**Kick-off: two-armed assembly unit for hire**

A rental firm wants two six-axis collaborative robot arms on one stand with a work table. It hires them by the week to small factories that assemble and test light goods. The units are moved often, knocked about, and set up by people new to robots. We plan 250 units a year.

**Needs**
- Each arm carries 5 kg at its tool face anywhere in reach. Every joint reaches 180°/s.
- Reach is at least 800 mm from base axis to tool axis, with the two parallel.
- The tool turns at least 300° either way.
- The table has 700 x 500 mm of clear surface, and both tools reach its middle.
- With the arms off, the unit fits a 1,000 x 800 mm bench.
- The unit weighs at most 90 kg, and one arm at most 25 kg, so that one person can lift it.
- The firm's control boxes give 48 V DC and RS-485. The pair averages 400 W.
- It works beside people without a fence, to ISO 10218-1, so it must sense contact.
- If power fails at rest, the loaded tool sinks 40 mm at most. Staff can free a joint by hand.
- IP54, in rooms up to 40 °C.
- A joint is changed at the customer's site within an hour, with hand tools.
- One arm detects parts beside its tool. Units travel without grippers, so the tool faces need guarding.

**Must fit**
- Bench: four M10 screws from below on 220 x 320 mm, and one M12 on the centreline, 100 mm behind the rear pair.
- Arm base: four M8 screws and two 8 mm pins on a 132 mm circle.
- Tool: ISO 9409-1-50-4-M6, with an eight-pin M8 socket.

**Cost:** 20,000 euros to make, without control boxes.

**Shop:** we mill, turn, weld, cut and bend sheet, coat and assemble. Suppliers offer mouldings, forgings, castings, extrusions, circuit boards, gears, motors, springs and printed parts.

## Design

**Where two arms can stand**

The arm's links run side by side, so a tool parallel to the base axis can't come closer to it than 109 mm. That hole in the reach should lie off the table.

| Choice | Taken | Rejected |
|---|---|---|
| Mounting | Both arms on a T-stand, hung outward at 45° | Standing on the table: each arm has a 218 mm disc round its base that it can't reach tool-down, even on a 1,000 x 800 mm table |
| Joints | Two module sizes, three of each per arm | One large size: three wrists at about 3.7 instead of 1.2 kg add 7.5 kg, so the arm weighs 25.9 kg |
| Drives | A board in each joint | Drives in the box: ten wires per joint, so 60 pass the base joint instead of four |
| Contact sensing | Motor current | Torque sensors: twelve more bought units |

At 45° the base axis meets the table's plane 856 mm from the centre, and the table ends at 415 mm. The shoulder is 718 mm from the table's middle, and the links to wrist 1 are 425 + 392 = 817 mm long.

**Torque, joint by joint**

The longest lever from the shoulder is 817.3 + 125.4 = 942.7 mm, so 5 kg gives 46 Nm. With the arm's own weight I estimate 99 Nm, still to be tested. The other loads use estimated link masses.

| Joint | Worst hold | Lasting / peak |
|---|---|---|
| Base | about 0.71 x 99 = 70 Nm | 116 / 150 Nm |
| Shoulder | 99 Nm | 116 / 150 Nm |
| Elbow | under 10 kg x 9.81 x 0.518 m = 51 Nm | 116 / 150 Nm |
| Wrist 1 | 7.6 kg x 9.81 x 0.125 m = 9.3 Nm | 13.8 / 28 Nm |
| Wrist 2 | 6.4 kg x 9.81 x 0.082 m = 5.1 Nm | 13.8 / 28 Nm |
| Wrist 3 | none with the load centred on its axis | 13.8 / 28 Nm |

A hollow strain wave gear gives 101:1 in one stage and leaves room for wires. The large motor gives 0.12 Nm/A x 12 A x 101 x 0.8 = 116 Nm. At 180°/s it turns at 3,030 rpm and feeds back 317 rad/s x 0.12 = 38 V, under the 48 V supply. The gear's crossed rollers carry the tilting load; the supplier must confirm them, and also the gear's torque rating and life, since the lasting figures above are the motor's.

**Holding 5 kg without power**

A disc brake of this torque would have to be lifted against 140 N. Instead, a sprung pin rises into a four-spoked star on the motor shaft, and the solenoid only beats a 0.49 N spring and the pin's weight. It still holds 0.8 N with its coil at 135 °C.

Four spokes catch a joint within 90/101 = 0.9°. The star slips between dry friction facings to soften a stop. At the lowest friction it holds 2 x 0.3 x 140 N x 16.1 mm x 101 = 137 Nm, against 99. With the cap off, a finger on the plunger frees the joint.

**Seams that a fitter can open**

A closed module offers no way to screws inside it. So the screws stand in the next link's face, pass through keyholes in the output flange, and are tightened from the side after a twist of 11° (large) or 14° (small).

Ten M4 at 3 kN hold 10 x 0.15 x 3 kN x 50.5 mm = 227 Nm. Eight M3 at 1.67 kN hold 63 Nm. A PTFE ring covers the gap, and a rubber ring keeps it there.

**Links and stand**

Stiffness governs. The 86 x 3 mm upper tube sees 150 Nm / 15,700 mm³ = 10 MPa. The 88.9 x 4 mm column bends about 0.2 mm at its top under 2 x 99 Nm, which moves tools 900 mm away by about 0.6 mm.

An adapter plate lies between each welded pad and arm base. Arms are swapped often, and worn threads can then be renewed without touching the stand.

**Pieces and processes**

At 1,500 housings of each size a year, a permanent die pays and milling from solid doesn't.

| Pieces | Material | Process, and what it asks |
|---|---|---|
| Housings, elbow | A356 | gravity die cast, milled; the housings' port hollows have 3° draft |
| Caps | PP | moulded; 2 mm walls, 3° draft in the recesses |
| Output flanges | 7075-T6 | turned, milled |
| Base, bearing and adapter plates; tool and link flanges | 6061-T6 | turned, milled |
| Arm tubes | 6061-T6 | cut and turned; upper one welded, forearm bonded and pinned |
| Motor shafts | 42CrMo4 | turned, seats ground |
| Output tubes, brake hubs | stainless 303 | turned; hubs get two milled flats |
| Brake stars, pressure plates | spring steel | laser cut flat |
| Brake pin | C45 | turned, hardened, ground |
| Brake spring | spring steel | coiled |
| Tool noses, encoder hubs and brackets | 6061-T6 | turned; brackets sawn |
| Table, covers, face plate, sensor bracket | 5052-H32 | laser cut; bracket bent |
| Stand | S355 | tube coped and mitred, plate laser cut, welded, powder coated |
| Seam rings | PTFE, NBR | turned, moulded |
| Cap gaskets | foam | cut from sheet |
| Boards | FR4 | etched, reflowed |

Gears, motors, bearings, seals, encoders, solenoids and screws are bought.

**Four wires through six turning joints**

Each arm averages 200 W / 48 V = 4.2 A. AWG18 runs as far as wrist 1 and AWG22 beyond, behind 4 A fuses. One power pair and one bus pair pass through hollow output tubes with 14 and 8 mm bores. They twist a turn either way, so slip rings aren't needed.

**Building and changing a joint**

Modules are built and tried on the bench. Each brake wheel is run in and its slip torque measured. The arm then grows outward from its base: seam, locking screw on the large ones, wires, rings, cap. To change a joint, the fitter opens the caps, unplugs the wires, pushes back the rings, takes out the large seams' locking screws and loosens the seams on both sides. Forearm tube, elbow and end flange are reamed together, so they are replaced as a set.

**Against the brief**

| Target | Verdict |
|---|---|
| 5 kg anywhere | to be tested; 99 Nm estimated against the motor's 116, with the gear's rating to be confirmed |
| 180°/s | to be tested under load |
| Reach 800 mm | met: 817 + 95 = 912 mm |
| Tool turn 300° | met on the arm without the sensor: 360° either way; missed on the other with the tool beside wrist 1 or the forearm, which the sensor's cable meets; wire life to be tested |
| Clear surface; both tools at the middle | met: 830 x 600 mm; 718 mm from the shoulder |
| Bench 1,000 x 800 mm | met: 830 x 725 mm, over the table's front edge and the pads |
| 90 kg; arm 25 kg | met by estimate: 78.8 and 18.4 kg |
| 48 V, RS-485; 400 W | supply and bus met; power to be tested |
| Contact sensing, ISO 10218-1 | to be tested; the contact force limits and the safety functions' performance level must be worked out first |
| Sinks 40 mm at most | to be tested: about 30 mm by geometry with all joints at their worst, plus what the pins' delay adds |
| Joint freed by hand | met, after three cap screws; a loaded arm then drops, so a label, not drawn yet, must tell staff to prop it first |
| IP54, 40 °C | to be tested; the cap screws and locking screws have no seals of their own, so sealing washers and thread sealant must be added |
| Joint changed in an hour | to be tested |
| Knocks in transport; set-up by beginners | to be tested, packed as it travels and with first-time users |
| Part sensor, guarded tool faces | guarding met: a nose on both; sensor met without a gripper: its bracket stays on one arm's tool flange beside a gripper up to 76 mm across, but to serve both, a branched lead must first be drawn |
| Bench, base and tool interfaces | met: M10 on 220 x 320 mm, M12 100 mm behind; M8 and 8 mm pins on 132 mm; M6 on 50 mm, eight-pin M8 socket |
| 20,000 euros | not costed; shared modules, die castings and current sensing serve it |

Trade-offs I accept, except for the controller's limits and the branched lead, which the model still lacks and which must come before release:
- Current sensing sees contact through gear friction, so it is coarser than a torque sensor.
- The large motor works at about 15 kPa of air-gap shear, close to what a closed motor lasts at. Heating needs a test.
- At the highest friction, a load that drives the gear backwards reaches 228 Nm before the clutch slips, level with the seam's 227. A seam that slips back to its wide holes drops the arm, so an M3 set screw through the side of each large seam enters the flange's pilot and bars this twist. It adds 4.5 mm² x 400 MPa x 45 mm = 81 Nm, so the seam holds 308 Nm; the fitter has one more screw to undo. The upper tube's ends get one too, since all large ports are alike.
- There are no mechanical stops. Wrist 3's cap can meet the forearm with wrist 2 between about 5° and 55° from zero, so the controller must prevent it. It must also end each joint's travel at a full turn, before the wires tear, and keep the arms off each other, the stand and the table.
- The sensor bracket passes wrist 1 and the forearm with only 0.6 mm, which can shear a finger, and the sensor's cable stands out further. Safety-rated limits in the controller must keep this arm's wrists 1 and 2 from bringing the tool beside either, so that the tool can turn fully in every pose that is left; the barred ranges have to be worked out with the branched lead on.
- A gripper needs the nose off, and a sensor held by the nose would go with it. So the sensor's bracket stands on two 16 mm posts in the tool flange's side, 38 mm from the tool's axis. That leaves a gripper 2 x 38 = 76 mm across in its first 15 mm. The sensor's plug fills the socket that a gripper may need, so a branched lead for both has to go in the box.

design.py (build123d, millimetres) builds the pieces and their assembly, and ends with product, the parts list, where each made piece names the folder of its shop programs. Its other words: bodies: what moves as one, the first standing still; joins: how the copies of a body hold; joints: a tree, each at 0 in the pose drawn; stops: copies that meet at the end of a range; couples: gears, screws, belts and cables; followers: pushed along until they touch; springs: their two ends; order: each copy with the way it comes from, and how far; show: about six seconds of the product at work; stands: false if it is held, hung or bolted down; mounted: what a wall, door or bench holds; yearly: how many are made in a year; spec: the ratings, loads, sizes and flows of such a product; drives: what moves each axis; tools: tool points with their payload; harnesses: wires and cables with their ends, holds and runs, cut to length; tolerances: datums, sizes and fits that matter, by piece. Part 1 of 3:

FILE: design.py
from collections import defaultdict
from functools import cache
from math import cos, radians, sin, tan

from build123d import *


# ---------------------------------------------------------------- the arm's axes
SHOULDER_HEIGHT = 89.2
UPPER_ARM = 425
FOREARM = 392.25
WRIST_OFFSET = 109.15
TOOL_LENGTH = 82.3
RATIO = 101  # flexspline fixed, circular spline as the output
JOINT_NAMES = ("base", "shoulder", "elbow", "wrist 1", "wrist 2", "wrist 3")
ANGLES = {"right": (73.5, -64, 87, -84, 1, -90), "left": (128, -113, -112.5, -117, -53, 170)}  # as the controller counts them
BASE_TURN = {"right": 30, "left": 300}  # the cable gland, from the pad's lowest point


# ---------------------------------------------------------------- joint modules
# A module's origin is the middle of its output face; +z runs to the cap and +x out of the side port.
class Large:
    """Base, shoulder and elbow."""

    name = "Large"
    radius, port_r, port_z, port_x = 58, 57.7, 68.85, 67
    rim_z, cap_z, cap_r, cap_x, cap_slope, cap_round = 105, 131.5, 54, 3, 6, 8
    rim_t, nose_z, ring_z, barrel_z, nose_r = 2.5, 6.6, 6.8, 11, 56.5  # the seam: flange rim, screw gap, slide ring, flat ring
    screw, screw_length, washer_d, washer_t = 4, 12, 9, 0.8
    seam_r, seam_places, twist, pilot_r, pilot_h = 50.5, 12, 11, 45, 2.5  # keyhole coupling
    boss_z, seal_t = 12, 5
    gear_r, gear_z0, gear_z1, gear_z2, spline_r, cup_r = 55, 6, 17.5, 38, 43, 31  # size 25 gear unit
    gear_screws, gear_screw_r, gear_screw_length, flange_screws, flange_screw_r = 12, 51, 30, 16, 38.5
    plate_t, plate_relief, cam_z0, cam_z1 = 3, 1, 8, 26
    stator_r, stator_bore_r, stack_z0, stack_z1, winding = 38, 25.5, 47, 71, 4
    trough_depth, rotor_collar_t = 4, 0.8  # the rear end winding lies in a trough round the bearing's seat
    bearing, tube_bearing = ("6805", 25, 37, 7), ("6703", 17, 23, 4)
    shaft_bore, shaft_end_d, rotor_seat_d, tube_bore = 19, 22, 28, 14
    deck_z, room_r, post_r, low_post, top_post, board_r = 82, 54.5, 47, 12, 8, 52
    channel_w, channel_z0, channel_z1, notch_floor, lead_slot_w, ribs = 20, 58, 110, 40.5, 16, (-20, 20)
    hub_r, hub_flange_r, hub_flange_t, hub_grip, star_r = 14, 18, 1.3, 6.5, 40
    spoke_r, spoke_tip = 18, 2  # where the star's spokes start, and how wide they end
    brake_newtons, hub_af, star_up = 140, 26, 3.3  # the star slips at 1.6 Nm, a little over the joint's peak torque
    groove_r, circlip_t, circlip_w, circlip_lug = 13.3, 1.5, 3.2, 4.7  # DIN 471
    disc_r, disc_lines, sight_d, bundle_d = 27.5, 3072, 12, 3.2
    pocket_w, pocket_arc, pocket_r, pocket_z, pocket_angles = 10, 7, 46.8, 69, (30, 60, *range(120, 360, 30))  # cast between the gear screws
    power_plug, bus_plug, motor_plug, brake_plug, encoder_plug = (37.5, 15), (32, 30), (0, 39), (40, 14), (31.5, -18)
    phase_wire, phase_lengths, tube_leads, port_leads, arch = ("AWG16", 12), (17, 103), (55, 65), (38, 58), 15
    rated, peak = 116, 150  # 12 and 15.5 A through the gear at 80%
    gear = "strain wave reducer size 25, 100:1, hat type with crossed roller bearing"
    motor = "frameless servo motor 76x24, 20 poles, 48 V 480 W, 0.12 Nm/A"
    grams = {"flexspline": 620, "circular spline": 520, "wave generator": 170, "stator": 430, "rotor": 240, "magnet ring": 5}


class Small:
    """The three wrist joints."""

    name = "Small"
    radius, port_r, port_z, port_x = 37.5, 37.2, 47.65, 47
    rim_z, cap_z, cap_r, cap_x, cap_slope, cap_round = 71.5, 103, 36, 0.5, 0, 11
    rim_t, nose_z, ring_z, barrel_z, nose_r = 2, 5, 5.3, 9.5, 36.2
    screw, screw_length, washer_d, washer_t = 3, 10, 7, 0.5
    seam_r, seam_places, twist, pilot_r, pilot_h = 31.5, 10, 14, 27, 2
    boss_z, seal_t = 9, 3
    gear_r, gear_z0, gear_z1, gear_z2, spline_r, cup_r = 35, 5, 11, 27, 25, 18  # size 14 gear unit
    gear_screws, gear_screw_r, gear_screw_length, flange_screws, flange_screw_r = 8, 32, 25, 8, 22
    plate_t, plate_relief, cam_z0, cam_z1 = 2, 0.6, 7, 20
    stator_r, stator_bore_r, stack_z0, stack_z1, winding = 25, 15, 34, 46, 3
    trough_depth, rotor_collar_t = 0, 2
    bearing, tube_bearing = ("6802", 15, 24, 5), ("6700", 10, 15, 4)
    shaft_bore, shaft_end_d, rotor_seat_d, tube_bore = 11, 14, 17, 8
    deck_z, room_r, post_r, low_post, top_post, board_r = 57, 34.5, 30, 10, 8, 34
    channel_w, channel_z0, channel_z1, notch_floor, lead_slot_w, ribs = 14, 40, 73, 25.5, 10, (-12, 12)
    hub_r, hub_flange_r, hub_flange_t, hub_grip, star_r = 9, 12, 0.9, 4.5, 26.5
    spoke_r, spoke_tip = 14, 3
    brake_newtons, hub_af, star_up = 40, 16.8, 3  # the star slips at 0.3 Nm
    groove_r, circlip_t, circlip_w, circlip_lug = 8.5, 1.2, 2.4, 3.9  # DIN 471
    disc_r, disc_lines, sight_d, bundle_d = 19, 2048, 9, 2.4
    pocket_w, pocket_arc, pocket_r, pocket_z, pocket_angles = 4.6, 20, 30.3, 45, (45, 180, 225, 270, 315)
    power_plug, bus_plug, motor_plug, brake_plug, encoder_plug = (25.5, 9.7), (23, 17.3), (0, 26.5), (26, 13), (22, -16.5)
    phase_wire, phase_lengths, tube_leads, port_leads, arch = ("AWG22", 1.9), (12, 85), (40, 50), (30, 45), 12
    rated, peak = 13.8, 28  # 1.9 and 4 A
    gear = "strain wave reducer size 14, 100:1, hat type with crossed roller bearing"
    motor = "frameless servo motor 50x12, 20 poles, 48 V 55 W, 0.09 Nm/A"
    grams = {"flexspline": 210, "circular spline": 150, "wave generator": 50, "stator": 110, "rotor": 35, "magnet ring": 2}


PITCH = {2: 0.4, 2.5: 0.45, 3: 0.5, 4: 0.7, 6: 1, 8: 1.25, 10: 1.5, 12: 1.5}
CLEARANCE = {2: 2.2, 2.5: 2.7, 3: 3.4, 4: 4.5, 6: 6.6, 8: 9}
LEAD_IN = 0.3
SLIP = 0.02  # a side, off the shaft, in pilots and bonded seats
PILOT_PLAY = 0.06  # a side, off the spigot, in the couplings between modules
CUT_PLAY = 0.1  # a side, in the laser-cut bores on the brake hub
TIGHT = 0.015  # a side, on the shaft, in press fits
BEARING_FIT = 0.004  # a side: k5
BEARING_BOND = 0.012  # a side, round the bonded outer ring of the output tube's bearing
PIN_PRESS = 0.02  # holes for pressed dowels are reamed so much under size
STRETCH, SEAL_PRESS = 0.25, 0.1  # a side: flat rings on their seats, lip seals in their bores
BLEND = 8  # between barrel and side port
RIM_SLOPE = 20
GASKET_T, GASKET_GAP = 2, 1.35  # closed-cell EPDM foam, squeezed by a third
CAP_WALL, BEAD_W, BEAD_H = 2, 1.5, 3.5
CAP_RECESS_W, CAP_DRAFT = 7, 3
CAP_RIBS, CAP_RIB_T, CAP_RIB_DRAFT = ((152, 14, 79), (180, 3, 93)), 0.7, 1.5  # angle, width and top of the small cap's raised panel and of the rib under its rear screw
RING_GROOVE_W, RING_GROOVE_DEPTH = 1, 0.3  # round the small flat ring
GREASE_BACK, GREASE_SEAT_D = 3.6, 6  # the grease screw stands this far behind a mating face
GREASE_D, GREASE_OUT, GREASE_SLOPE = 2.5, 2.5, 18  # the grease crosses the seam this far outside the pilot
GUIDE_D, GUIDE_LENGTH, GUIDE_DEPTH, GUIDE_SOCKET = 3, 8, 6.2, 2.2
LOCK_LENGTH, LOCK_BITE = 16, 4.5  # a set screw through the side of a large mating face reaches so far into the flange's pilot, and bars its twist
LOCK_PLACE = Rot(0, 0, 225) * Pos(Large.pilot_r, 0, -2.2) * Rot(0, 90 + 12, 0)  # on the pilot, from the mating face; z runs out along the screw, which slopes away from the face
PLATE_STEP = 0.25  # the bearing plate's seat is so much narrower, a side, than the gear's
TUBE_SEAL_T = 3
TROUGH_W = 13  # for the large stator's end winding
POST_ANGLES, POST_AF, POST_STUD, MID_POST = (60, 180, 300), 5, 6, 15
BOARD_T, COVER_T, COVER_ARM_W = 1.6, 1.5, 8
GROMMET_D, GROMMET_HOLE_D, GROMMET_LIP = 10, 8, 1
WIRE_SLOT_W = 4.5  # the wires slide through it into the slit grommet with their plugs on
CLIP_H, CLIP_T, CLIP_Y, CLIP_FLAT_W, CLIP_THREAD = 5, 0.7, 2.3, 9, 5  # holds the wires from the side port
WAVE_GAP = 0.6  # fitted height of the bearings' wave spring
CLUTCH_GAP, CLUTCH_SQUEEZE = 0.5, 0.8  # the brake's wave spring: its fitted height, and from free to fitted
LINER_T, LINER_FRICTION, PRESSURE_PLATE_T = 0.4, (0.3, 0.4), 0.5  # the brake's dry friction facings, and the plate between them and the spring
STAR_T, SPOKE_ROOT, SPOKES = 2, 7.5, 4  # tapered spokes spring along their whole length when they meet the pin
BRAKE_ANGLE, BRAKE_STROKE, BRAKE_LAP = 135, 2.5, 1.5
PIN_D, PIN_LENGTH, PIN_HEAD_D, PIN_HEAD_T, PIN_HOLE_DEPTH, PIN_VENT_D = 6, 16, 9, 2.5, 23, 2
SPRING_D, SPRING_WIRE, SPRING_FREE, SPRING_COILS = 5, 0.3, 12.5, 9  # 0.27 N braked, 0.49 N released
SOLENOID, SOLENOID_SCREW_Y, PLUNGER_HOLE_D = (10, 13, 13), 4.7, 5
COIL_OHMS, COIL_AMPS = 40, 0.2  # the solenoid's cold coil and its holding current
HEAD_ANGLE, HEAD, HEAD_LAP, HEAD_SCREW_Y = 240, (14, 20, 8), 4.5, 7
BRACKET, SHIM_T, DISC_T = (8, 20, 8), 0.2, 0.5
ENCODER_HUB_WALL, ENCODER_HUB_H, ENCODER_SPIGOT_H, SET_SCREW_ANGLE = 4, 7, 2, 200
ENCODER_SKIRT, TUBE_FLAT, TUBE_FLAT_W = 1.2, 0.3, 6  # the hub stands on the tube's bearing, and its screw bears on a flat

# ---------------------------------------------------------------- links
BASE_D, BASE_FLANGE_T, BASE_FLOOR, BASE_FLARE_W, BASE_FLARE_H = 149, 8, 3, 9, 7
BASE_BOLT_R, BASE_HOLE_D, BASE_SEAT_D, BASE_PIN_D, BASE_PIN_LENGTH = 66, 8.5, 16, 8, 16
BASE_H = SHOULDER_HEIGHT - Large.port_z
GLAND_X, GLAND_Z, GLAND_NOTCH_W, GLAND_NOTCH_R = 56, 10.5, 24, 3.2
UPPER_D, UPPER_WALL, UPPER_FLANGE_T, UPPER_BLEND, UPPER_SPIGOT = 86, 3, 4, 3, 10
UPPER_NECK_Z = UPPER_FLANGE_T + UPPER_BLEND
UPPER_LENGTH = UPPER_ARM - 2 * (Large.port_x + UPPER_NECK_Z)
FORE_D, FORE_WALL, FORE_SPIGOT, FORE_BORE = 75, 2.5, 20, 62
FORE_FLANGE_Z, FORE_NECK_BORE = 8.5, 44
FORE_PIN_D, FORE_PIN_LENGTH, FORE_PIN_BACK = 4, 6, 8
FORE_SOCKET_D, BOND = 70.6, 0.05  # the bored ends of the forearm tube, and their glue line
ELBOW_Z = Large.port_x + Small.port_z + Small.port_x - WRIST_OFFSET
ELBOW_X, ELBOW_PORT_R, ELBOW_WALL, ELBOW_RING_H = 64, 38, 4.5, 15
ELBOW_ROWS = (  # round sections of the bend: (x, z) at the throat and at the back
    ((Large.port_r, 0), (-Large.port_r, 0)),
    ((Large.port_r, 5), (-53, 26)),
    ((58, 10), (-33, 58)),
    ((60, 13.5), (12, 85)),
    ((ELBOW_X, ELBOW_Z - ELBOW_PORT_R), (ELBOW_X, ELBOW_Z + ELBOW_PORT_R)),
)
FORE_LENGTH = FOREARM - ELBOW_X - Small.port_x - FORE_FLANGE_Z
TOOL_H = TOOL_LENGTH - Small.port_z
TOOL_SPIGOT_D, TOOL_SPIGOT_H, TOOL_RECESS_D, TOOL_BOLT_R, TOOL_PIN_D, TOOL_THREAD = 63, 6.5, 31.5, 25, 6, 8.7  # ISO 9409-1-50-4-M6
TOOL_LEDGE_Z, TOOL_RELIEF_R, TOOL_RELIEF_Z, TOOL_BOARD_R, TOOL_BOARD_SCREW_R, TOOL_BOARD_THREAD = 21, 19, 25.5, 26, 22.5, 4.5
TOOL_SEAM_Z, TOOL_SEAM_W, TOOL_SEAM_DEPTH = 7, 0.5, 0.3  # the flange's two rings are turned as one, with their seam
BLANK_D, BLANK_HEAD_D, BLANK_HEAD_T = 8, 11, 1.2  # plug in the floor of the centring recess
TOOL_POWER_PLUG, TOOL_BUS_PLUG, TOOL_IO_PLUG = (15.5, 4.5), (15.5, -4.5), (-15, 0)
TOOL_NETS = ("AI2", "AI3", "DI1", "DI0", "+24V", "DO1", "DO0", "GND")  # pins 1 to 8 of the M8 socket
SOCKET_Z, SOCKET_X, SOCKET_FLAT_W, SOCKET_LENGTH = 14, 36, 12, 11
NOSE_D, NOSE_TIP_D, NOSE_T, FACE_T, FACE_SCREW_R = 71, 65, 9, 3, 22
TAB_W, TAB_X, TAB_H, TAB_BEND_R, SENSOR, SENSOR_X = 26, 52, 34, 3, (11, 16, 18), 43.5  # the tab's corners pass wrist 1

# ---------------------------------------------------------------- stand
STAND_D, STAND_WALL, COPE_EAR = 88.9, 4, 18
BAR_Z, BAR_X, MITRE = 650, 230, 45  # BAR_X: where the mitre crosses the bar's axis
PAD_T, ADAPTER_T = 10.5, 18
PAD_PILOT_D, PAD_PILOT_H, PAD_PIN_R, PAD_PIN_DEPTH = 30, 3, 56, 8  # the adapter is centred by a spigot and clocked by a dowel
PAD_BOLT_R, PAD_BOLT_COUNT = 32, 8
TOMMY_D, TOMMY_DEPTH, TOMMY_TURN = 9, 12, 15  # radial holes in the adapter's rim
TABLE_W, TABLE_D, TABLE_T, TABLE_CORNER, TABLE_BACK = 830, 600, 12, 30, -50
FOOT_T, FOOT_W, FOOT_D, FOOT_END_R = 12, 360, 400, 56
TABLE_SCREWS = [(x, TABLE_BACK - y) for x in (-150, 150) for y in (50, 370)]
BENCH_HOLES = [(x, TABLE_BACK - y) for x in (-110, 110) for y in (50, 370)]  # M10, from under the bench
COLUMN_BOLT = 12  # a fifth bench screw, under the column
CABLE_D, CLEAT_Z, CLEAT_SPAN = 6.5, (BAR_Z - 130, 120), 11  # twin cable cleats behind the column

UP = (Align.CENTER, Align.CENTER, Align.MIN)
DOWN = (Align.CENTER, Align.CENTER, Align.MAX)


# ---------------------------------------------------------------- sizes worked out
def polar(r, angle):
    return r * cos(radians(angle)), r * sin(radians(angle))


def circle_of(r, count, start=0):
    return [polar(r, start + 360 * k / count) for k in range(count)]


def seam_angles(s):
    """Even steps, less the places of the guide pin (0) and the grease screw (180)."""
    return [360 * k / s.seam_places for k in range(s.seam_places) if 2 * k % s.seam_places]


def seam_points(s):
    return [polar(s.seam_r, a) for a in seam_angles(s)]


def gear_points(s):
    return circle_of(s.gear_screw_r, s.gear_screws, 180 / s.gear_screws)


def flange_points(s):
    return circle_of(s.flange_screw_r, s.flange_screws, 180 / s.flange_screws)


def post_points(s):
    return [polar(s.post_r, a) for a in POST_ANGLES]


for s in (Large, Small):
    s.shoulder_z = s.gear_z2 + s.plate_t
    s.front_z = s.gear_z2 + s.plate_t / 2  # front motor bearing
    s.winding_room_r, s.winding_room_z = s.stator_r - 1, s.stack_z1 + s.winding + 1
    s.rear_z = s.winding_room_z - s.trough_depth  # rear motor bearing
    s.shaft_z = s.cam_z0 + TUBE_SEAL_T + 0.3
    s.lead_x, s.lead_y, s.lead_z = s.stator_r - 5, s.lead_slot_w / 5, s.stack_z1 + s.winding  # the motor leads leave the winding's end
    s.lead_slot_z = min(s.lead_z, s.rear_z)
    s.channel_x = s.stator_r + 3.5
    s.notch_x = (s.channel_x + s.room_r) / 2  # where the wires pass the board
    s.plunger_r = s.star_r + BRAKE_LAP
    s.pin_r = s.star_r - BRAKE_LAP + PIN_HEAD_D / 2
    s.hub_z = s.rear_z + s.bearing[3] + 0.5
    s.star_z = s.deck_z + s.star_up
    s.pressure_z = s.star_z - LINER_T - PRESSURE_PLATE_T
    s.clutch_z = s.pressure_z - CLUTCH_GAP
    s.circlip_z = s.clutch_z - s.circlip_t
    s.hub_flange_z = s.star_z + STAR_T + LINER_T
    s.magnet_z = s.hub_flange_z + s.hub_flange_t
    s.shaft_top = s.hub_z + s.hub_grip
    s.steady_z = s.shaft_top + 0.5  # the output tube's bearing
    s.hub_top = s.steady_z + s.tube_bearing[3]
    s.board_z = s.deck_z + s.low_post
    s.board_top = s.board_z + BOARD_T
    s.cover_z = s.board_top + MID_POST
    s.seat_z = s.cover_z + COVER_T + s.top_post + CAP_WALL  # under the cap screws
    s.shim_z = s.board_top + BRACKET[2] + (HEAD[2] - DISC_T) / 2 - SHIM_T
    s.tube_r, s.tube_end = s.tube_bearing[1] / 2, s.shim_z + ENCODER_SPIGOT_H
    s.tube_seat_r = s.tube_r + 0.5  # bonded in the output flange
    s.head_screw_r = s.disc_r + 5
    s.seam_thread = s.screw_length - 1.5
    s.gear_thread = s.gear_z1 + s.gear_screw_length - s.shoulder_z + 1.1
    s.clip_x = s.room_r + 0.2
    s.clip = Pos(s.clip_x, CLIP_Y, s.port_z + s.pilot_r + 2) * Rot(0, -90, 0)  # at its screw, z out of the wall
    s.port = Pos(s.port_x, 0, s.port_z) * Rot(0, 90, 0)  # z out of the side port
    s.grease_duct = Pos(-s.pilot_r, 0) * Rot(0, -90 - GREASE_SLOPE, 0) * Pos(0, 0, 4)  # through the output flange to the wave generator
    s.duct_length = 9 + s.gear_z0 / sin(radians(GREASE_SLOPE))
    s.grease_depth = s.port_r - s.pilot_r - GREASE_OUT
    s.rim = Pos(0, 0, s.rim_z) * Rot(0, -RIM_SLOPE, 0)
    s.cap_rim_z = s.rim_z + GASKET_GAP / cos(radians(RIM_SLOPE))


# ---------------------------------------------------------------- features
def broken(points):
    """A turned outline of (r, z); a third number chamfers that corner by so much."""
    out = []
    for before, here, after in zip([points[-1], *points], points, [*points[1:], points[0]]):
        corner = Vector(here[:2])
        out += [tuple(corner + (Vector(p[:2]) - corner).normalized() * here[2])[:2] for p in (before, after)] if here[2:] else [here]
    return out


def turned(outline, mode=Mode.ADD):
    with BuildSketch(Plane.XZ) as half:
        Polygon(*broken(outline), align=None)
    revolve(half.sketch, Axis.Z, mode=mode)


def drilled(d, depth):
    Cylinder(d / 2, depth, align=DOWN, mode=Mode.SUBTRACT)


def tapped(d, depth):
    """A thread, and its core hole two pitches deeper."""
    drilled(d, depth)
    drilled(d - PITCH[d], depth + 2 * PITCH[d])


def countersunk(d, depth):
    """For an ISO 10642 head."""
    drilled(CLEARANCE[d], depth)
    Cone(0, 1.12 * d, 1.12 * d, align=DOWN, mode=Mode.SUBTRACT)


def grease_place(s):
    """On the side of a mating face whose z points out."""
    return Pos(0.8 - s.port_r, 0, -GREASE_BACK) * Rot(0, -90, 0)


def lock_socket():
    """Takes the locking screw's end in the pilot of a large flange."""
    with Locations(LOCK_PLACE * Pos(0, 0, 1)):
        drilled(CLEARANCE[3], LOCK_BITE + 1.5)


def mating_face(s, face):
    """Threads, guide pin hole and grease holes of a face that takes a keyhole flange."""
    with Locations(*[face * Pos(p) for p in seam_points(s)]):
        tapped(s.screw, s.seam_thread)
    with Locations(face * Pos(s.seam_r, 0)):
        drilled(GUIDE_D - PIN_PRESS, GUIDE_DEPTH)
    with Locations(face * grease_place(s)):
        Cylinder(GREASE_SEAT_D / 2, 4, align=UP, mode=Mode.SUBTRACT)
        drilled(3, 5)
        drilled(GREASE_D, s.grease_depth)
    with Locations(face * Pos(-s.pilot_r - GREASE_OUT, 0)):
        drilled(GREASE_D - 0.5, GREASE_BACK)
    if s is Large:
        with Locations(face * LOCK_PLACE * Pos(0, 0, 20)):  # thread of the locking screw
            drilled(3, 24)


def pilot_outline(s):
    depth = s.pilot_h + 0.5
    return [(0, 0), (s.pilot_r + 0.5, 0), (s.pilot_r, -0.5), (s.pilot_r, -depth), (0, -depth)]


def ring(bore_r, outer_r, z0, z1):
    with BuildPart() as piece:
        turned([(bore_r, z0), (outer_r, z0), (outer_r, z1), (bore_r, z1)])
    return piece.part


def plain_turned(outline):
    with BuildPart() as piece:
        turned(outline)
    return piece.part


# ---------------------------------------------------------------- housing and cap
@cache
def tee(s, stock=0):
    """The housing's outer body: barrel and side port, blended, under the sloping rim. stock is left on what is milled."""
    with BuildPart() as body:
        with Locations((0, 0, s.port_z)):
            Cylinder(s.radius, 4 * s.radius, rotation=(0, 0, 180))
        with BuildSketch(Plane.YZ):
            with Locations(Pos(0, s.port_z) * Rot(0, 0, 90)):
                Circle(s.port_r)
        extrude(amount=s.port_x + stock)
        fillet(body.edges().filter_by(lambda e: e.geom_type not in (GeomType.LINE, GeomType.CIRCLE)), BLEND)
        split(bisect_by=Plane(s.rim).offset(stock), keep=Keep.BOTTOM)
        split(bisect_by=Plane.XY.offset(s.nose_z - stock), keep=Keep.TOP)
    return body.part


@cache
def port_recess(s, beyond=0):
    """The cast, ribbed hollow of the side port."""
    with BuildPart() as hollow:
        depth, mouth, draft = s.port_x - s.radius / 2, s.pilot_r - 1.2, tan(radians(3))
        with Locations(s.port * Pos(0, 0, beyond)):
            Cone(mouth - depth * draft, mouth + beyond * draft, depth + beyond, align=DOWN)
        Cylinder(s.radius, 3 * s.radius, align=UP, rotation=(0, 0, 180), mode=Mode.SUBTRACT)
        with BuildSketch(Plane(s.port).offset(-5)):
            with Locations(*[(z, 0) for z in s.ribs]):
                Rectangle(3.5, 2 * s.radius)
        extrude(amount=-depth, taper=-3, mode=Mode.SUBTRACT)
    return hollow.part


@cache
def cast_pockets(s, beyond=0):
    """They leave ribs between the stator's seat and the outer wall."""
    with BuildPart() as pockets:
        with BuildSketch(Plane.XY.offset(s.pocket_z)):
            with Locations(*[Rot(0, 0, a) * Pos(s.pocket_r * cos(radians(s.pocket_arc / 2)), 0) for a in s.pocket_angles]):
                SlotCenterToCenter(s.pocket_r * radians(s.pocket_arc), s.pocket_w, rotation=90)
        extrude(amount=s.shoulder_z - s.pocket_z - beyond, taper=-2)
    return pockets.part


def housing_bores(s):
    """Radius and floor of the seats of gear, bearing plate, stator, windings and rear bearing, and of the shaft's way through the deck."""
    seat_r = s.bearing[2] / 2
    return [(s.gear_r, s.gear_z2 + 0.2), (s.gear_r - PLATE_STEP, s.shoulder_z), (s.stator_r, s.stack_z1), (s.winding_room_r, s.rear_z), (seat_r, s.rear_z + s.bearing[3] + WAVE_GAP), (seat_r - 1.5, s.deck_z)]


def housing(s):
    with BuildPart() as piece:
        add(tee(s))
        turned([(s.nose_r, 0), (s.port_x, 0), (s.port_x, s.barrel_z), (s.nose_r, s.barrel_z)], Mode.SUBTRACT)  # seat of the seam rings
        for r, floor in housing_bores(s):
            Cylinder(r, floor, align=UP, mode=Mode.SUBTRACT)
        if s.trough_depth:
            add(ring(s.winding_room_r - TROUGH_W, s.winding_room_r, s.rear_z, s.winding_room_z), mode=Mode.SUBTRACT)
        for r, mouth in ((s.gear_r, s.nose_z), (s.stator_r, s.shoulder_z), (s.bearing[2] / 2, s.rear_z)):
            with Locations((0, 0, mouth)):
                Cone(r + LEAD_IN, r, LEAD_IN, align=UP, mode=Mode.SUBTRACT)
        with Locations((0, 0, s.deck_z)):  # room for brake and board
            Cylinder(s.room_r, s.radius, align=UP, mode=Mode.SUBTRACT)
        add(cast_pockets(s), mode=Mode.SUBTRACT)
        add(port_recess(s), mode=Mode.SUBTRACT)
        add(s.port * plain_turned(pilot_outline(s)), mode=Mode.SUBTRACT)
        with BuildSketch(Plane.YZ.offset(s.channel_x)):  # wire channel from the port to the board
            with Locations((0, (s.channel_z0 + s.channel_z1) / 2)):
                SlotOverall(s.channel_z1 - s.channel_z0, s.channel_w, rotation=90)
        extrude(amount=s.radius, mode=Mode.SUBTRACT)
        with BuildSketch(Plane.XY.offset(s.deck_z)):  # the motor leads pass straight up this slot as the stator goes in
            with Locations(((s.lead_x + s.channel_x) / 2, 0)):
                SlotCenterToCenter(s.channel_x - s.lead_x, s.lead_slot_w)
        extrude(amount=s.lead_slot_z - s.deck_z, mode=Mode.SUBTRACT)
        with BuildSketch(Plane.XY.offset(s.channel_z1 - s.channel_w / 2)):  # flat for the wire clip
            with Locations((s.clip_x - s.lead_slot_w / 2, 0)):
                SlotCenterToCenter(CLIP_FLAT_W, s.lead_slot_w, rotation=90)
        extrude(amount=s.radius, mode=Mode.SUBTRACT)
        with Locations(s.clip):
            tapped(2, CLIP_THREAD)
        mating_face(s, s.port)
        with Locations(*[Pos(*p, s.shoulder_z) * Rot(180, 0, 0) for p in gear_points(s)]):
            tapped(s.screw, s.gear_thread)
        with Locations(*[(*p, s.deck_z) for p in post_points(s)]):
            tapped(3, POST_STUD + 1)
        with Locations((*polar(s.pin_r, BRAKE_ANGLE), s.deck_z)):
            drilled(PIN_D, PIN_HOLE_DEPTH)
            Cone(PIN_D / 2, PIN_D / 2 + 0.5, 0.5, align=DOWN, mode=Mode.SUBTRACT)
    return piece.part


def sloped_circle(r, x, z, slope):
    """What looks round from above, on a plane that rises toward the port."""
    with BuildSketch(Plane(Pos(x, 0, z) * Rot(0, -slope, 0))) as section:
        Ellipse(r / cos(radians(slope)), r)
    return section.sketch


def dome(s, inset):
    with BuildPart() as body:
        loft([sloped_circle(s.radius - inset, 0, s.cap_rim_z, RIM_SLOPE), sloped_circle(s.cap_r - inset, s.cap_x, s.cap_z - inset, s.cap_slope)], ruled=True)
        fillet(body.faces().filter_by(GeomType.PLANE).sort_by(Axis.Z)[-1].edges(), s.cap_round - inset)
    return body.part


def screw_pockets(s, grow):
    """The recesses of the three cap screws, open to the outside; grown by a wall, they are the bosses."""
    with BuildSketch(Plane.XY.offset(s.seat_z - grow)) as floors:
        with Locations(*[Rot(0, 0, a) * Pos(s.post_r + 8, 0) for a in POST_ANGLES]):
            SlotCenterToCenter(16, CAP_RECESS_W + 1.6 * grow)
    extrude(floors.sketch, amount=16, taper=-CAP_DRAFT, mode=Mode.SUBTRACT)


@cache
def cap_outside(s):
    with BuildPart() as body:
        add(dome(s, 0))
        for angle, width, top in CAP_RIBS if s is Small else ():
            with BuildPart():
                with BuildSketch(Plane.XY.offset(top)):
                    with Locations(Rot(0, 0, angle) * Pos(s.radius, 0)):
                        Rectangle(s.radius / 2, width)
                extrude(amount=-s.radius, taper=-CAP_RIB_DRAFT)
                split(bisect_by=Plane(s.rim).offset(BEAD_H / 2), keep=Keep.TOP)
                add(dome(s, -CAP_RIB_T), mode=Mode.INTERSECT)
        loft([sloped_circle(s.radius + BEAD_W, 0, s.cap_rim_z, RIM_SLOPE), sloped_circle(s.radius + BEAD_W - 0.06, 0, s.cap_rim_z + BEAD_H, RIM_SLOPE)], ruled=True)
        screw_pockets(s, 0)
    return body.part


@cache
def cap_inside(s):
    with BuildPart() as room:
        add(dome(s, CAP_WALL))
        screw_pockets(s, CAP_WALL)
    return room.part


def cap(s):
    with BuildPart() as piece:
        add(cap_outside(s))
        add(cap_inside(s), mode=Mode.SUBTRACT)
        with Locations(*[(*p, s.seat_z) for p in post_points(s)]):
            drilled(CLEARANCE[3], CAP_WALL)
    return piece.part


def gasket_outline(s):
    with BuildSketch() as flat:
        for r, mode in ((s.radius + 0.5, Mode.ADD), (s.room_r, Mode.SUBTRACT)):
            Ellipse(r / cos(radians(RIM_SLOPE)), r, mode=mode)
    return flat.sketch


def cap_gasket(s):
    with BuildPart() as piece:
        extrude(gasket_outline(s), amount=GASKET_T)
    return piece.part


# ---------------------------------------------------------------- output side of a module
def rim_outline(s):
    """Pilot and rim of a keyhole flange, with the step that centres the ring over its screws."""
    return [(s.pilot_r - PILOT_PLAY, -s.pilot_h, 0.5), (s.pilot_r - PILOT_PLAY, 0), (s.port_r, 0), (s.port_r, s.rim_t - 0.6), (s.nose_r, s.rim_t - 0.6), (s.nose_r, s.rim_t), (s.pilot_r, s.rim_t)]


def keyholes(s):
    with BuildSketch() as tracks:
        for angle in seam_angles(s):
            SlotArc(Edge.make_circle(s.seam_r, start_angle=angle, end_angle=angle + s.twist), CLEARANCE[s.screw])
            with Locations(polar(s.seam_r, angle + s.twist)):
                Circle(s.washer_d / 2 + 0.25)
        SlotArc(Edge.make_circle(s.seam_r, start_angle=0, end_angle=s.twist), GUIDE_D + 0.2)  # guide groove
    extrude(tracks.sketch, amount=s.rim_t, dir=(0, 0, 1), mode=Mode.SUBTRACT)


def output_flange_outline(s, ream=0):
    collar_z, bore = 1 - s.pilot_h, s.tube_seat_r - ream
    return [(s.tube_seat_r + 1, -s.pilot_h), *rim_outline(s), (s.pilot_r, s.boss_z, 0.5), (s.spline_r, s.boss_z, LEAD_IN), (s.spline_r, s.gear_z0), (bore, s.gear_z0), (bore, collar_z, 0.2 + ream), (s.tube_seat_r + 1, collar_z)]


def output_flange(s):
    with BuildPart() as piece:
        turned(output_flange_outline(s))
        keyholes(s)
        with Locations(*[Pos(*p, -s.pilot_h) * Rot(180, 0, 0) for p in flange_points(s)]):
            drilled(2 * s.screw, s.screw + 0.2)
            drilled(CLEARANCE[s.screw], s.pilot_h + s.gear_z0)
        with Locations(s.grease_duct):
            drilled(GREASE_D, s.duct_length)
        if s is Large:
            lock_socket()
    return piece.part


def output_tube_outline(s):
    """Turns with the output, and carries the wires and the encoder disc."""
    bore, collar_z, seat, steady = s.tube_bore / 2, 1 - s.pilot_h, s.tube_seat_r - SLIP, s.tube_r + BEARING_FIT
    return [(bore, -s.pilot_h, LEAD_IN), (s.tube_seat_r + 0.8, -s.pilot_h), (s.tube_seat_r + 0.8, collar_z), (seat, collar_z), (seat, s.gear_z0), (steady, s.gear_z0 + 1),
            (steady, s.hub_top), (s.tube_r, s.hub_top + 1), (s.tube_r, s.tube_end, LEAD_IN), (bore, s.tube_end, LEAD_IN)]


def output_tube(s):
    with BuildPart() as piece:
        turned(output_tube_outline(s))
        with Locations((s.tube_r, 0, s.shim_z - ENCODER_HUB_H / 2)):
            Box(2 * TUBE_FLAT, 2 * s.tube_r, TUBE_FLAT_W, mode=Mode.SUBTRACT)
    return piece.part


def slide_ring_outline(s):
    return [(s.nose_r + 0.1, s.rim_t - 0.5), (s.radius, s.rim_t - 0.5), (s.radius, s.ring_z), (s.nose_r + 0.1, s.ring_z)]


def flat_ring(s):
    bore, outer, width = s.nose_r - STRETCH, s.radius + 0.2, s.barrel_z - s.ring_z
    groove = [(outer, (width - RING_GROOVE_W) / 2), (outer - RING_GROOVE_DEPTH, width / 2), (outer, (width + RING_GROOVE_W) / 2)] if s is Small else []
    return plain_turned([(bore, 0), (outer, 0), *groove, (outer, width), (bore, width)])


# ---------------------------------------------------------------- motor side of a module
def bearing_plate_outline(s):
    """Its rim is pressed into a seat that is bored in line with the rear bearing's, so the wave generator runs on the housing's axis."""
    seat, rim, top = s.bearing[2] / 2, s.gear_r - PLATE_STEP + TIGHT, s.front_z + s.bearing[3]
    return [(seat - 1.5, s.gear_z2), (rim, s.gear_z2), (rim, s.shoulder_z, LEAD_IN), (seat + s.plate_t, s.shoulder_z), (seat + s.plate_t, top), (seat, top, LEAD_IN), (seat, s.front_z), (seat - 1.5, s.front_z)]


def relief_radii(s):
    """Between them the flexspline's diaphragm flexes clear of the bearing plate."""
    return s.cup_r - 2, s.spline_r + 2


def bearing_plate(s):
    with BuildPart() as piece:
        turned(bearing_plate_outline(s))
        add(ring(*relief_radii(s), s.gear_z2, s.gear_z2 + s.plate_relief), mode=Mode.SUBTRACT)
        with Locations(*[(*p, s.shoulder_z) for p in gear_points(s)]):
            drilled(CLEARANCE[s.screw], s.plate_t)
    return piece.part


def motor_shaft_outline(s, grind=0):
    """Seats of wave generator, front bearing, rotor, rear bearing and brake hub; grind is stock on the pressed seats."""
    end, seat, free, rotor = s.shaft_end_d / 2 + TIGHT + grind, s.bearing[1] / 2 + BEARING_FIT + grind, s.bearing[1] / 2 - 0.1, s.rotor_seat_d / 2 - SLIP
    front, collar, rear, top = s.front_z + s.bearing[3], s.stack_z1 + s.rotor_collar_t, s.rear_z + s.bearing[3], s.shaft_top
    return [(s.shaft_bore / 2, s.shaft_z), (end, s.shaft_z, LEAD_IN), (end, s.cam_z1), (free, s.cam_z1), (free, s.front_z - 0.5), (seat, s.front_z), (seat, front), (rotor, front), (rotor, s.stack_z1),
            (rotor + 1, s.stack_z1), (rotor + 1, collar), (rotor, collar), (rotor, s.rear_z), (seat, s.rear_z), (seat, rear), (free, s.hub_z), (end, s.hub_z), (end, top, LEAD_IN), (s.shaft_bore / 2, top)]


def brake_hub_outline(s):
    """The clutch lies between the circlip's groove and the flange; the magnet ring lies on the flange's back, and carries nothing."""
    bore, sleeve, seat, groove_top = s.shaft_end_d / 2, s.hub_r - SLIP, s.tube_bearing[2] / 2 + BEARING_BOND, s.clutch_z + 0.1
    return [(bore, s.hub_z, 0.2), (sleeve, s.hub_z, LEAD_IN), (sleeve, s.circlip_z), (s.groove_r, s.circlip_z), (s.groove_r, groove_top), (sleeve, groove_top), (sleeve, s.hub_flange_z),
            (s.hub_flange_r, s.hub_flange_z), (s.hub_flange_r, s.magnet_z), (sleeve, s.magnet_z), (sleeve, s.hub_top, LEAD_IN), (seat, s.hub_top, LEAD_IN), (seat, s.steady_z), (bore, s.steady_z)]


def brake_hub(s):
    flat = s.hub_af / 2
    with BuildPart() as piece:
        turned(brake_hub_outline(s))
        with BuildSketch(Plane.YZ):  # two flats with a lead-in drive the pressure plate, and end at the star's round seat
            Polygon((flat - LEAD_IN, s.hub_z), (s.hub_r, s.hub_z), (s.hub_r, s.star_z), (flat, s.star_z), (flat, s.hub_z + LEAD_IN), align=None)
            mirror(about=Plane.YZ)
        extrude(amount=s.hub_r, both=True, mode=Mode.SUBTRACT)
    return piece.part


def pressure_plate_outline(s):
    # it slides on the hub's flats, so that wave spring and circlip carry no torque
    with BuildSketch() as bore:
        Circle(s.hub_r + CUT_PLAY)
        Rectangle(2 * s.hub_flange_r, s.hub_af + 2 * CUT_PLAY, mode=Mode.INTERSECT)
    with BuildSketch() as flat:
        Circle(s.hub_flange_r)
        add(bore.sketch, mode=Mode.SUBTRACT)
    return flat.sketch


def pressure_plate(s):
    with BuildPart() as piece:
        extrude(pressure_plate_outline(s), amount=PRESSURE_PLATE_T)
    return piece.part


def star_outline(s):
    with BuildSketch() as flat:
        with PolarLocations(0, SPOKES):
            Polygon((s.spoke_r, -SPOKE_ROOT / 2), (s.star_r, -s.spoke_tip / 2), (s.star_r, s.spoke_tip / 2), (s.spoke_r, SPOKE_ROOT / 2), align=None)
        Circle(s.spoke_r + 1)
        fillet(flat.vertices().filter_by(lambda v: Vector(v).length < s.star_r - 1), 4)
        Circle(s.star_r - 0.1, mode=Mode.INTERSECT)
        Circle(s.hub_r + CUT_PLAY, mode=Mode.SUBTRACT)
    return flat.sketch


def brake_star(s):
    with BuildPart() as piece:
        extrude(star_outline(s), amount=STAR_T)
    return piece.part


def brake_pin_outline(grind=0):
    stem, vent = PIN_D / 2 - SLIP + grind, PIN_VENT_D / 2
    return [(vent, -PIN_LENGTH), (stem, -PIN_LENGTH, LEAD_IN), (stem, 0, 0.4 - grind), (PIN_HEAD_D / 2, 0), (PIN_HEAD_D / 2, PIN_HEAD_T, LEAD_IN), (vent, PIN_HEAD_T)]


def make_brake_pin():
    return plain_turned(brake_pin_outline())


def make_brake_spring():
    return ring(SPRING_D / 2 - SPRING_WIRE, SPRING_D / 2, 0, PIN_HOLE_DEPTH - PIN_LENGTH)


# ---------------------------------------------------------------- under the cap
def turned_point(angle, x, y):
    return tuple((Rot(0, 0, angle) * Pos(x, y)).position)[:2]


def board_holes(s):
    """Centre and diameter: encoder hub, posts, brake plunger, solenoid screws, encoder bracket screws."""
    return [((0, 0), 2 * s.tube_r + 4), *[(p, 3.2) for p in post_points(s)], (polar(s.plunger_r, BRAKE_ANGLE), PLUNGER_HOLE_D),
            *[(turned_point(BRAKE_ANGLE, s.plunger_r, y), CLEARANCE[2]) for y in (-SOLENOID_SCREW_Y, SOLENOID_SCREW_Y)],
            *[(turned_point(HEAD_ANGLE, s.head_screw_r, y), CLEARANCE[2.5]) for y in (-HEAD_SCREW_Y, HEAD_SCREW_Y)]]


def board_outline(s):
    with BuildSketch() as flat:
        Circle(s.board_r)
        with Locations((s.notch_floor + 10, 0)):  # the wires and plugs from the side port come up here
            RectangleRounded(20, s.channel_w - 5, 2, mode=Mode.SUBTRACT)
    return flat.sketch


def drive_board(s):
    with BuildPart() as piece:
        extrude(board_outline(s), amount=BOARD_T)
        for centre, d in board_holes(s):
            with Locations((*centre, BOARD_T)):
                drilled(d, BOARD_T)
    return piece.part


def encoder_hub_outline(s):
    bore, skirt, outer, foot = s.tube_r + SLIP, s.tube_r + ENCODER_SKIRT, s.tube_r + ENCODER_HUB_WALL, s.hub_top - s.shim_z
    return [(bore, foot, 0.2), (skirt, foot, 0.5), (skirt, -ENCODER_HUB_H), (outer, -ENCODER_HUB_H), (outer, 0),
            (s.tube_r + 1.5, 0), (s.tube_r + 1.5, ENCODER_SPIGOT_H, LEAD_IN), (bore, ENCODER_SPIGOT_H)]


def encoder_hub(s):
    with BuildPart() as piece:
        turned(encoder_hub_outline(s))
        with Locations(Pos(s.tube_r + ENCODER_HUB_WALL, 0, -ENCODER_HUB_H / 2) * Rot(0, 90, 0)):
            drilled(3, ENCODER_HUB_WALL + 1)
    return piece.part


def make_encoder_bracket():
    with BuildPart() as piece:
        Box(*BRACKET, align=UP)
        with Locations((0, -HEAD_SCREW_Y, BRACKET[2]), (0, HEAD_SCREW_Y, BRACKET[2])):
            drilled(2.5, BRACKET[2])
    return piece.part


def cover_outline(s):
    with BuildSketch() as flat:
        Circle(s.disc_r + 1.5)
        with Locations(*[Rot(0, 0, a) * Pos(s.post_r / 2, 0) for a in POST_ANGLES]):
            SlotCenterToCenter(s.post_r, COVER_ARM_W)
        fillet(flat.vertices().filter_by(lambda v: Vector(v).length < s.disc_r + 2 and v.X < s.disc_r), 3)
        with Locations(Rot(0, 0, HEAD_ANGLE) * Pos(s.disc_r - HEAD_LAP + HEAD[0] / 2, 0)):  # bay of the encoder head
            RectangleRounded(HEAD[0] + 2, HEAD[1] + 3, 1, mode=Mode.SUBTRACT)
        Circle(GROMMET_HOLE_D / 2, mode=Mode.SUBTRACT)
        with Locations(Rot(0, 0, HEAD_ANGLE) * Pos(s.disc_r / 2, 0)):
            Rectangle(s.disc_r, WIRE_SLOT_W, mode=Mode.SUBTRACT)
        with Locations((-0.6 * s.disc_r, 0)):  # sight hole over the code disc
            Circle(s.sight_d / 2, mode=Mode.SUBTRACT)
        with Locations(*post_points(s)):
            Circle(CLEARANCE[3] / 2, mode=Mode.SUBTRACT)
    return flat.sketch


def cover_plate(s):
    with BuildPart() as piece:
        extrude(cover_outline(s), amount=COVER_T)
    return piece.part


# ---------------------------------------------------------------- the two sizes of each module piece
def make_large_housing():
    return housing(Large)


def make_small_housing():
    return housing(Small)


def make_large_cap():
    return cap(Large)


def make_small_cap():
    return cap(Small)

def make_large_cap_gasket():
    return cap_gasket(Large)


def make_small_cap_gasket():
    return cap_gasket(Small)


def make_large_output_flange():
    return output_flange(Large)


def make_small_output_flange():
    return output_flange(Small)


def make_large_output_tube():
    return output_tube(Large)


def make_small_output_tube():
    return output_tube(Small)


def make_large_slide_ring():
    return plain_turned(slide_ring_outline(Large))


def make_small_slide_ring():
    return plain_turned(slide_ring_outline(Small))


def make_large_flat_ring():
    return flat_ring(Large)


def make_small_flat_ring():
    return flat_ring(Small)


def make_large_bearing_plate():
    return bearing_plate(Large)


def make_small_bearing_plate():
    return bearing_plate(Small)


def make_large_motor_shaft():
    return plain_turned(motor_shaft_outline(Large))


def make_small_motor_shaft():
    return plain_turned(motor_shaft_outline(Small))


def make_large_brake_hub():
    return brake_hub(Large)


def make_small_brake_hub():
    return brake_hub(Small)


def make_large_pressure_plate():
    return pressure_plate(Large)


def make_small_pressure_plate():
    return pressure_plate(Small)


def make_large_brake_star():
    return brake_star(Large)


def make_small_brake_star():
    return brake_star(Small)


def make_large_drive_board():
    return drive_board(Large)


def make_small_drive_board():
    return drive_board(Small)


def make_large_encoder_hub():
    return encoder_hub(Large)


def make_small_encoder_hub():
    return encoder_hub(Small)


def make_large_cover_plate():
    return cover_plate(Large)


def make_small_cover_plate():
    return cover_plate(Small)


# ---------------------------------------------------------------- base, tubes, elbow and tool
BASE_GREASE_ANGLE = 75  # from the gland, which lies between two seam screws
BASE_FACE = Pos(0, 0, BASE_H) * Rot(0, 0, 180 + BASE_GREASE_ANGLE)
FLIP = Rot(180, 0, 0)
BASE_BOLTS, BASE_PINS = circle_of(BASE_BOLT_R, 4, 45), circle_of(BASE_BOLT_R, 2, 90)
BASE_OUTLINE = [(0, 0), (BASE_D / 2, 0, 0.5), (BASE_D / 2, BASE_FLANGE_T, 0.5), (Large.port_r + BASE_FLARE_W, BASE_FLANGE_T), (Large.port_r, BASE_FLANGE_T + BASE_FLARE_H), (Large.port_r, BASE_H),
                (Large.pilot_r, BASE_H, 0.5), (Large.pilot_r, BASE_FLOOR), (0, BASE_FLOOR)]


def make_base_plate():
    with BuildPart() as piece:
        turned(BASE_OUTLINE)
        mating_face(Large, BASE_FACE)
        with Locations(*[(*p, BASE_FLANGE_T) for p in BASE_BOLTS]):
            drilled(BASE_HOLE_D, BASE_FLANGE_T)
            Cylinder(BASE_SEAT_D / 2, BASE_H, align=UP, mode=Mode.SUBTRACT)
        with Locations(*[(*p, BASE_H) for p in BASE_PINS]):
            drilled(BASE_PIN_D + 2 * SLIP, BASE_H)
        with BuildSketch():
            with Locations((GLAND_X + 15, 0)):
                RectangleRounded(30, GLAND_NOTCH_W, GLAND_NOTCH_R)
        extrude(amount=BASE_H, mode=Mode.SUBTRACT)
        with Locations(Pos(GLAND_X, 0, GLAND_Z) * Rot(0, 90, 0)):
            drilled(12, GLAND_X - Large.pilot_r + 1)
    return piece.part


def make_upper_tube():
    return ring(UPPER_D / 2 - UPPER_WALL, UPPER_D / 2, 0, UPPER_LENGTH)


UPPER_SEAT_R = UPPER_D / 2 - UPPER_WALL - 0.15
UPPER_FLANGE_OUTLINE = [(36, -Large.pilot_h, 0.5), (Large.pilot_r - PILOT_PLAY, -Large.pilot_h, 0.5), (Large.pilot_r - PILOT_PLAY, 0), (Large.port_r, 0), (Large.port_r, UPPER_FLANGE_T, 0.5),
                        (UPPER_D / 2 + UPPER_BLEND, UPPER_FLANGE_T), (UPPER_D / 2, UPPER_NECK_Z), (UPPER_SEAT_R, UPPER_NECK_Z), (UPPER_SEAT_R, UPPER_NECK_Z + UPPER_SPIGOT, 1), (36, UPPER_NECK_Z + UPPER_SPIGOT, 0.5)]


def make_upper_tube_flange():
    with BuildPart() as piece:
        turned(UPPER_FLANGE_OUTLINE)
        with Locations(*[(*p, UPPER_FLANGE_T) for p in seam_points(Large)]):
            drilled(CLEARANCE[Large.screw], UPPER_FLANGE_T)
        with Locations(Pos(Large.seam_r, 0) * FLIP):  # takes the guide pin
            drilled(GUIDE_D + 0.1, GUIDE_SOCKET)
        lock_socket()
    return piece.part


FORE_TUBE_END = [(FORE_D / 2 - FORE_WALL, FORE_SPIGOT + 1), (FORE_SOCKET_D / 2, FORE_SPIGOT + 1), (FORE_SOCKET_D / 2, 0), (FORE_D / 2, 0)]
FORE_TUBE_OUTLINE = [*FORE_TUBE_END, *((r, FORE_LENGTH - z) for r, z in FORE_TUBE_END[::-1])]


def cross_pin_hole():
    """Parallel to the elbow's axis."""
    Cylinder((FORE_PIN_D - PIN_PRESS) / 2, FORE_D + 1, rotation=(0, 90, 0), mode=Mode.SUBTRACT)


def make_forearm_tube():
    with BuildPart() as piece:
        turned(FORE_TUBE_OUTLINE)
        with Locations((0, 0, FORE_PIN_BACK), (0, 0, FORE_LENGTH - FORE_PIN_BACK)):
            cross_pin_hole()
    return piece.part


FORE_SEAT_R = FORE_SOCKET_D / 2 - BOND
TUBE_RING_Z = Small.rim_t - 0.6
TUBE_RING_END = TUBE_RING_Z + Small.barrel_z - Small.ring_z
FORE_FLANGE_OUTLINE = [(FORE_NECK_BORE / 2, -Small.pilot_h, 0.5), *rim_outline(Small), (Small.pilot_r, TUBE_RING_END - 0.6), (Small.nose_r, TUBE_RING_END - 0.6), (Small.nose_r, TUBE_RING_END),
                       (FORE_D / 2, TUBE_RING_END), (FORE_D / 2, FORE_FLANGE_Z), (FORE_SEAT_R, FORE_FLANGE_Z), (FORE_SEAT_R, FORE_FLANGE_Z + FORE_SPIGOT, 1),
                       (FORE_BORE / 2, FORE_FLANGE_Z + FORE_SPIGOT), (FORE_BORE / 2, FORE_FLANGE_Z + 2), (FORE_NECK_BORE / 2, FORE_FLANGE_Z + 2, 0.5)]


def make_forearm_flange():
    with BuildPart() as piece:
        turned(FORE_FLANGE_OUTLINE)
        keyholes(Small)
        with Locations((0, 0, FORE_FLANGE_Z + FORE_PIN_BACK)):
            cross_pin_hole()
    return piece.part


ELBOW_PORT = Pos(ELBOW_X, 0, ELBOW_Z) * Rot(0, 90, 0)


@cache
def elbow_bend(wall=0):
    with BuildPart() as body:
        for (x0, z0), (x1, z1) in ELBOW_ROWS:
            across = Vector(x0 - x1, 0, z0 - z1)
            with BuildSketch(Plane(((x0 + x1) / 2, 0, (z0 + z1) / 2), x_dir=across, z_dir=across.cross(Vector(0, 1, 0)))):
                Circle(across.length / 2 - wall)
        loft()
    return body.part


@cache
def elbow_room(beyond=0):
    """The cored hollow, which leaves a ring for the threads and a neck for the tube."""
    with BuildPart() as room:
        add(elbow_bend(ELBOW_WALL))
        split(bisect_by=Plane.XY.offset(ELBOW_RING_H), keep=Keep.TOP)
        split(bisect_by=Plane.YZ.offset(ELBOW_X - 12), keep=Keep.BOTTOM)
        with Locations((0, 0, -beyond)):
            Cylinder(Large.pilot_r - 2, ELBOW_RING_H + 1 + beyond, align=UP)
        with Locations(ELBOW_PORT * Pos(0, 0, -13)):
            Cylinder(FORE_BORE / 2 - 0.5, 13 + FORE_SPIGOT + beyond, align=UP)
    return room.part


def make_elbow():
    with BuildPart() as piece:
        add(elbow_bend())
        add(ELBOW_PORT * plain_turned([(0, -1), (FORE_SEAT_R, -1), (FORE_SEAT_R, FORE_SPIGOT, LEAD_IN), (0, FORE_SPIGOT)]))
        add(elbow_room(), mode=Mode.SUBTRACT)
        add(FLIP * plain_turned(pilot_outline(Large)), mode=Mode.SUBTRACT)
        mating_face(Large, FLIP)
        with Locations(ELBOW_PORT * Pos(0, 0, FORE_PIN_BACK)):
            cross_pin_hole()
    return piece.part


TOOL_SHOULDER_Z = TOOL_H - TOOL_SPIGOT_H
TOOL_BOLTS, TOOL_BOARD_SCREWS, FACE_SCREWS = circle_of(TOOL_BOLT_R, 4, 45), circle_of(TOOL_BOARD_SCREW_R, 2, 90), circle_of(FACE_SCREW_R, 2, 90)
SOCKET_PLACE = Pos(-SOCKET_X, 0, SOCKET_Z) * Rot(0, -90, 0)
TOOL_CLIP = Pos(*TOOL_BOARD_SCREWS[0], TOOL_LEDGE_Z - BOARD_T) * Rot(0, 180, 0)  # under a screw of the board
TOOL_OUTLINE = [(0, TOOL_RELIEF_Z), (TOOL_RELIEF_R, TOOL_RELIEF_Z), (TOOL_RELIEF_R, TOOL_LEDGE_Z), (Small.pilot_r, TOOL_LEDGE_Z), (Small.pilot_r, 0, 0.5), (Small.radius, 0, LEAD_IN), (Small.radius, TOOL_SHOULDER_Z, 2),
                (TOOL_SPIGOT_D / 2, TOOL_SHOULDER_Z), (TOOL_SPIGOT_D / 2, TOOL_H, 0.5), (TOOL_RECESS_D / 2, TOOL_H, LEAD_IN), (TOOL_RECESS_D / 2, TOOL_SHOULDER_Z), (0, TOOL_SHOULDER_Z)]


def make_tool_flange():
    with BuildPart() as piece:
        turned(TOOL_OUTLINE)
        add(ring(Small.radius - TOOL_SEAM_DEPTH, Small.radius + 1, TOOL_SEAM_Z, TOOL_SEAM_Z + TOOL_SEAM_W), mode=Mode.SUBTRACT)
        with Locations((0, 0, TOOL_SHOULDER_Z)):
            drilled(BLANK_D, TOOL_SHOULDER_Z - TOOL_RELIEF_Z)
        mating_face(Small, FLIP)
        with Locations(*[(*p, TOOL_H) for p in TOOL_BOLTS]):
            tapped(6, TOOL_THREAD)
        with Locations((-TOOL_BOLT_R, 0, TOOL_H)):
            drilled(TOOL_PIN_D, TOOL_SPIGOT_H)
        with Locations(*[Pos(*p, TOOL_LEDGE_Z) * FLIP for p in TOOL_BOARD_SCREWS]):
            tapped(2.5, TOOL_BOARD_THREAD)
        with Locations(SOCKET_PLACE):
            Box(SOCKET_FLAT_W, Small.radius, 3, align=UP, mode=Mode.SUBTRACT)
            drilled(8, SOCKET_X - Small.pilot_r + 1)
        with Locations(*TAB_POSTS):  # the sensor bracket's posts
            Cylinder(3.5, 3, align=UP, mode=Mode.SUBTRACT)
            tapped(3, POST_STUD + 1)
    return piece.part


def make_tool_board():
    with BuildPart() as piece:
        Cylinder(TOOL_BOARD_R, BOARD_T, align=UP)
        with Locations(*[(*p, BOARD_T) for p in TOOL_BOARD_SCREWS]):
            drilled(CLEARANCE[2.5], BOARD_T)
    return piece.part


NOSE_OUTLINE = [(TOOL_RECESS_D / 2, 0), (TOOL_SPIGOT_D / 2 + 0.05, 0), (TOOL_SPIGOT_D / 2 + 0.05, 0.5 - TOOL_SPIGOT_H, 0.5), (NOSE_D / 2, 0.5 - TOOL_SPIGOT_H), (NOSE_D / 2, 0), (NOSE_TIP_D / 2, NOSE_T), (TOOL_RECESS_D / 2, NOSE_T)]


def make_tool_nose():
    with BuildPart() as piece:
        turned(NOSE_OUTLINE)
        with Locations(*[(*p, NOSE_T) for p in TOOL_BOLTS]):
            countersunk(6, NOSE_T)
        with Locations(*[(*p, NOSE_T) for p in FACE_SCREWS]):
            drilled(3, NOSE_T)
    return piece.part


def make_face_plate():
    with BuildPart() as piece:
        Cylinder(TOOL_SPIGOT_D / 2, FACE_T, align=UP)
        with Locations(*[(*p, FACE_T) for p in FACE_SCREWS]):
            countersunk(3, FACE_T)
    return piece.part


SENSOR_SCREWS = [(SENSOR_X, -4.5), (SENSOR_X, 4.5)]
TAB_HOLE_D, TAB_HOLE_Z, TAB_CORNER = 4, (-13, -20.5, -28), 5
TAB_START, TAB_POST, TAB_POST_Z = SENSOR_X - SENSOR[0] / 2, 16, -26
TAB_POSTS = [Pos(TAB_X - TAB_POST, y, TOOL_H + NOSE_T + TAB_POST_Z) * Rot(0, 90, 0) for y in (-7.5, 7.5)]  # on the tool flange's side, so that the sensor stays when the nose comes off


def make_sensor_bracket():
    """A plate over the sensor, with a tab that is bent back to guard it and stands on two posts."""
    with BuildPart() as piece:
        with BuildSketch(Plane.XZ) as side:
            Polygon((TAB_START, 0), (TAB_X, 0), (TAB_X, -TAB_H), (TAB_X + FACE_T, -TAB_H), (TAB_X + FACE_T, FACE_T), (TAB_START, FACE_T), align=None)
            fillet(side.vertices().sort_by_distance((TAB_X + FACE_T, FACE_T, 0))[0], TAB_BEND_R + FACE_T)
            fillet(side.vertices().sort_by_distance((TAB_X, 0, 0))[0], TAB_BEND_R)
        extrude(amount=TAB_W / 2, both=True)
        fillet(piece.edges().filter_by(Axis.X).group_by(Axis.Z)[0], TAB_CORNER)
        fillet(piece.edges().filter_by(Axis.Z).group_by(Axis.X)[0], 2)
        with Locations(*[Pos(0, 0, -TOOL_H - NOSE_T) * at * Pos(0, 0, TAB_POST + FACE_T) for at in TAB_POSTS]):
            countersunk(3, FACE_T)
        with Locations(*[(*p, FACE_T) for p in SENSOR_SCREWS]):
            drilled(CLEARANCE[3], FACE_T)
        with Locations(*[Pos(TAB_X + FACE_T, 0, z) * Rot(0, 90, 0) for z in TAB_HOLE_Z]):
            drilled(TAB_HOLE_D, FACE_T)
    return piece.part


# ---------------------------------------------------------------- stand
PAD_BOLTS, PAD_PIN = circle_of(PAD_BOLT_R, PAD_BOLT_COUNT, TOMMY_TURN), (-PAD_PIN_R, 0)
ADAPTER_SINK_D, ADAPTER_SINK = 15, 8.5  # counterbores
TOMMY_HOLES = [Rot(0, 0, TOMMY_TURN + 90 * k) * Pos(BASE_D / 2, 0, ADAPTER_T / 2) * Rot(0, 90, 0) for k in range(4)]
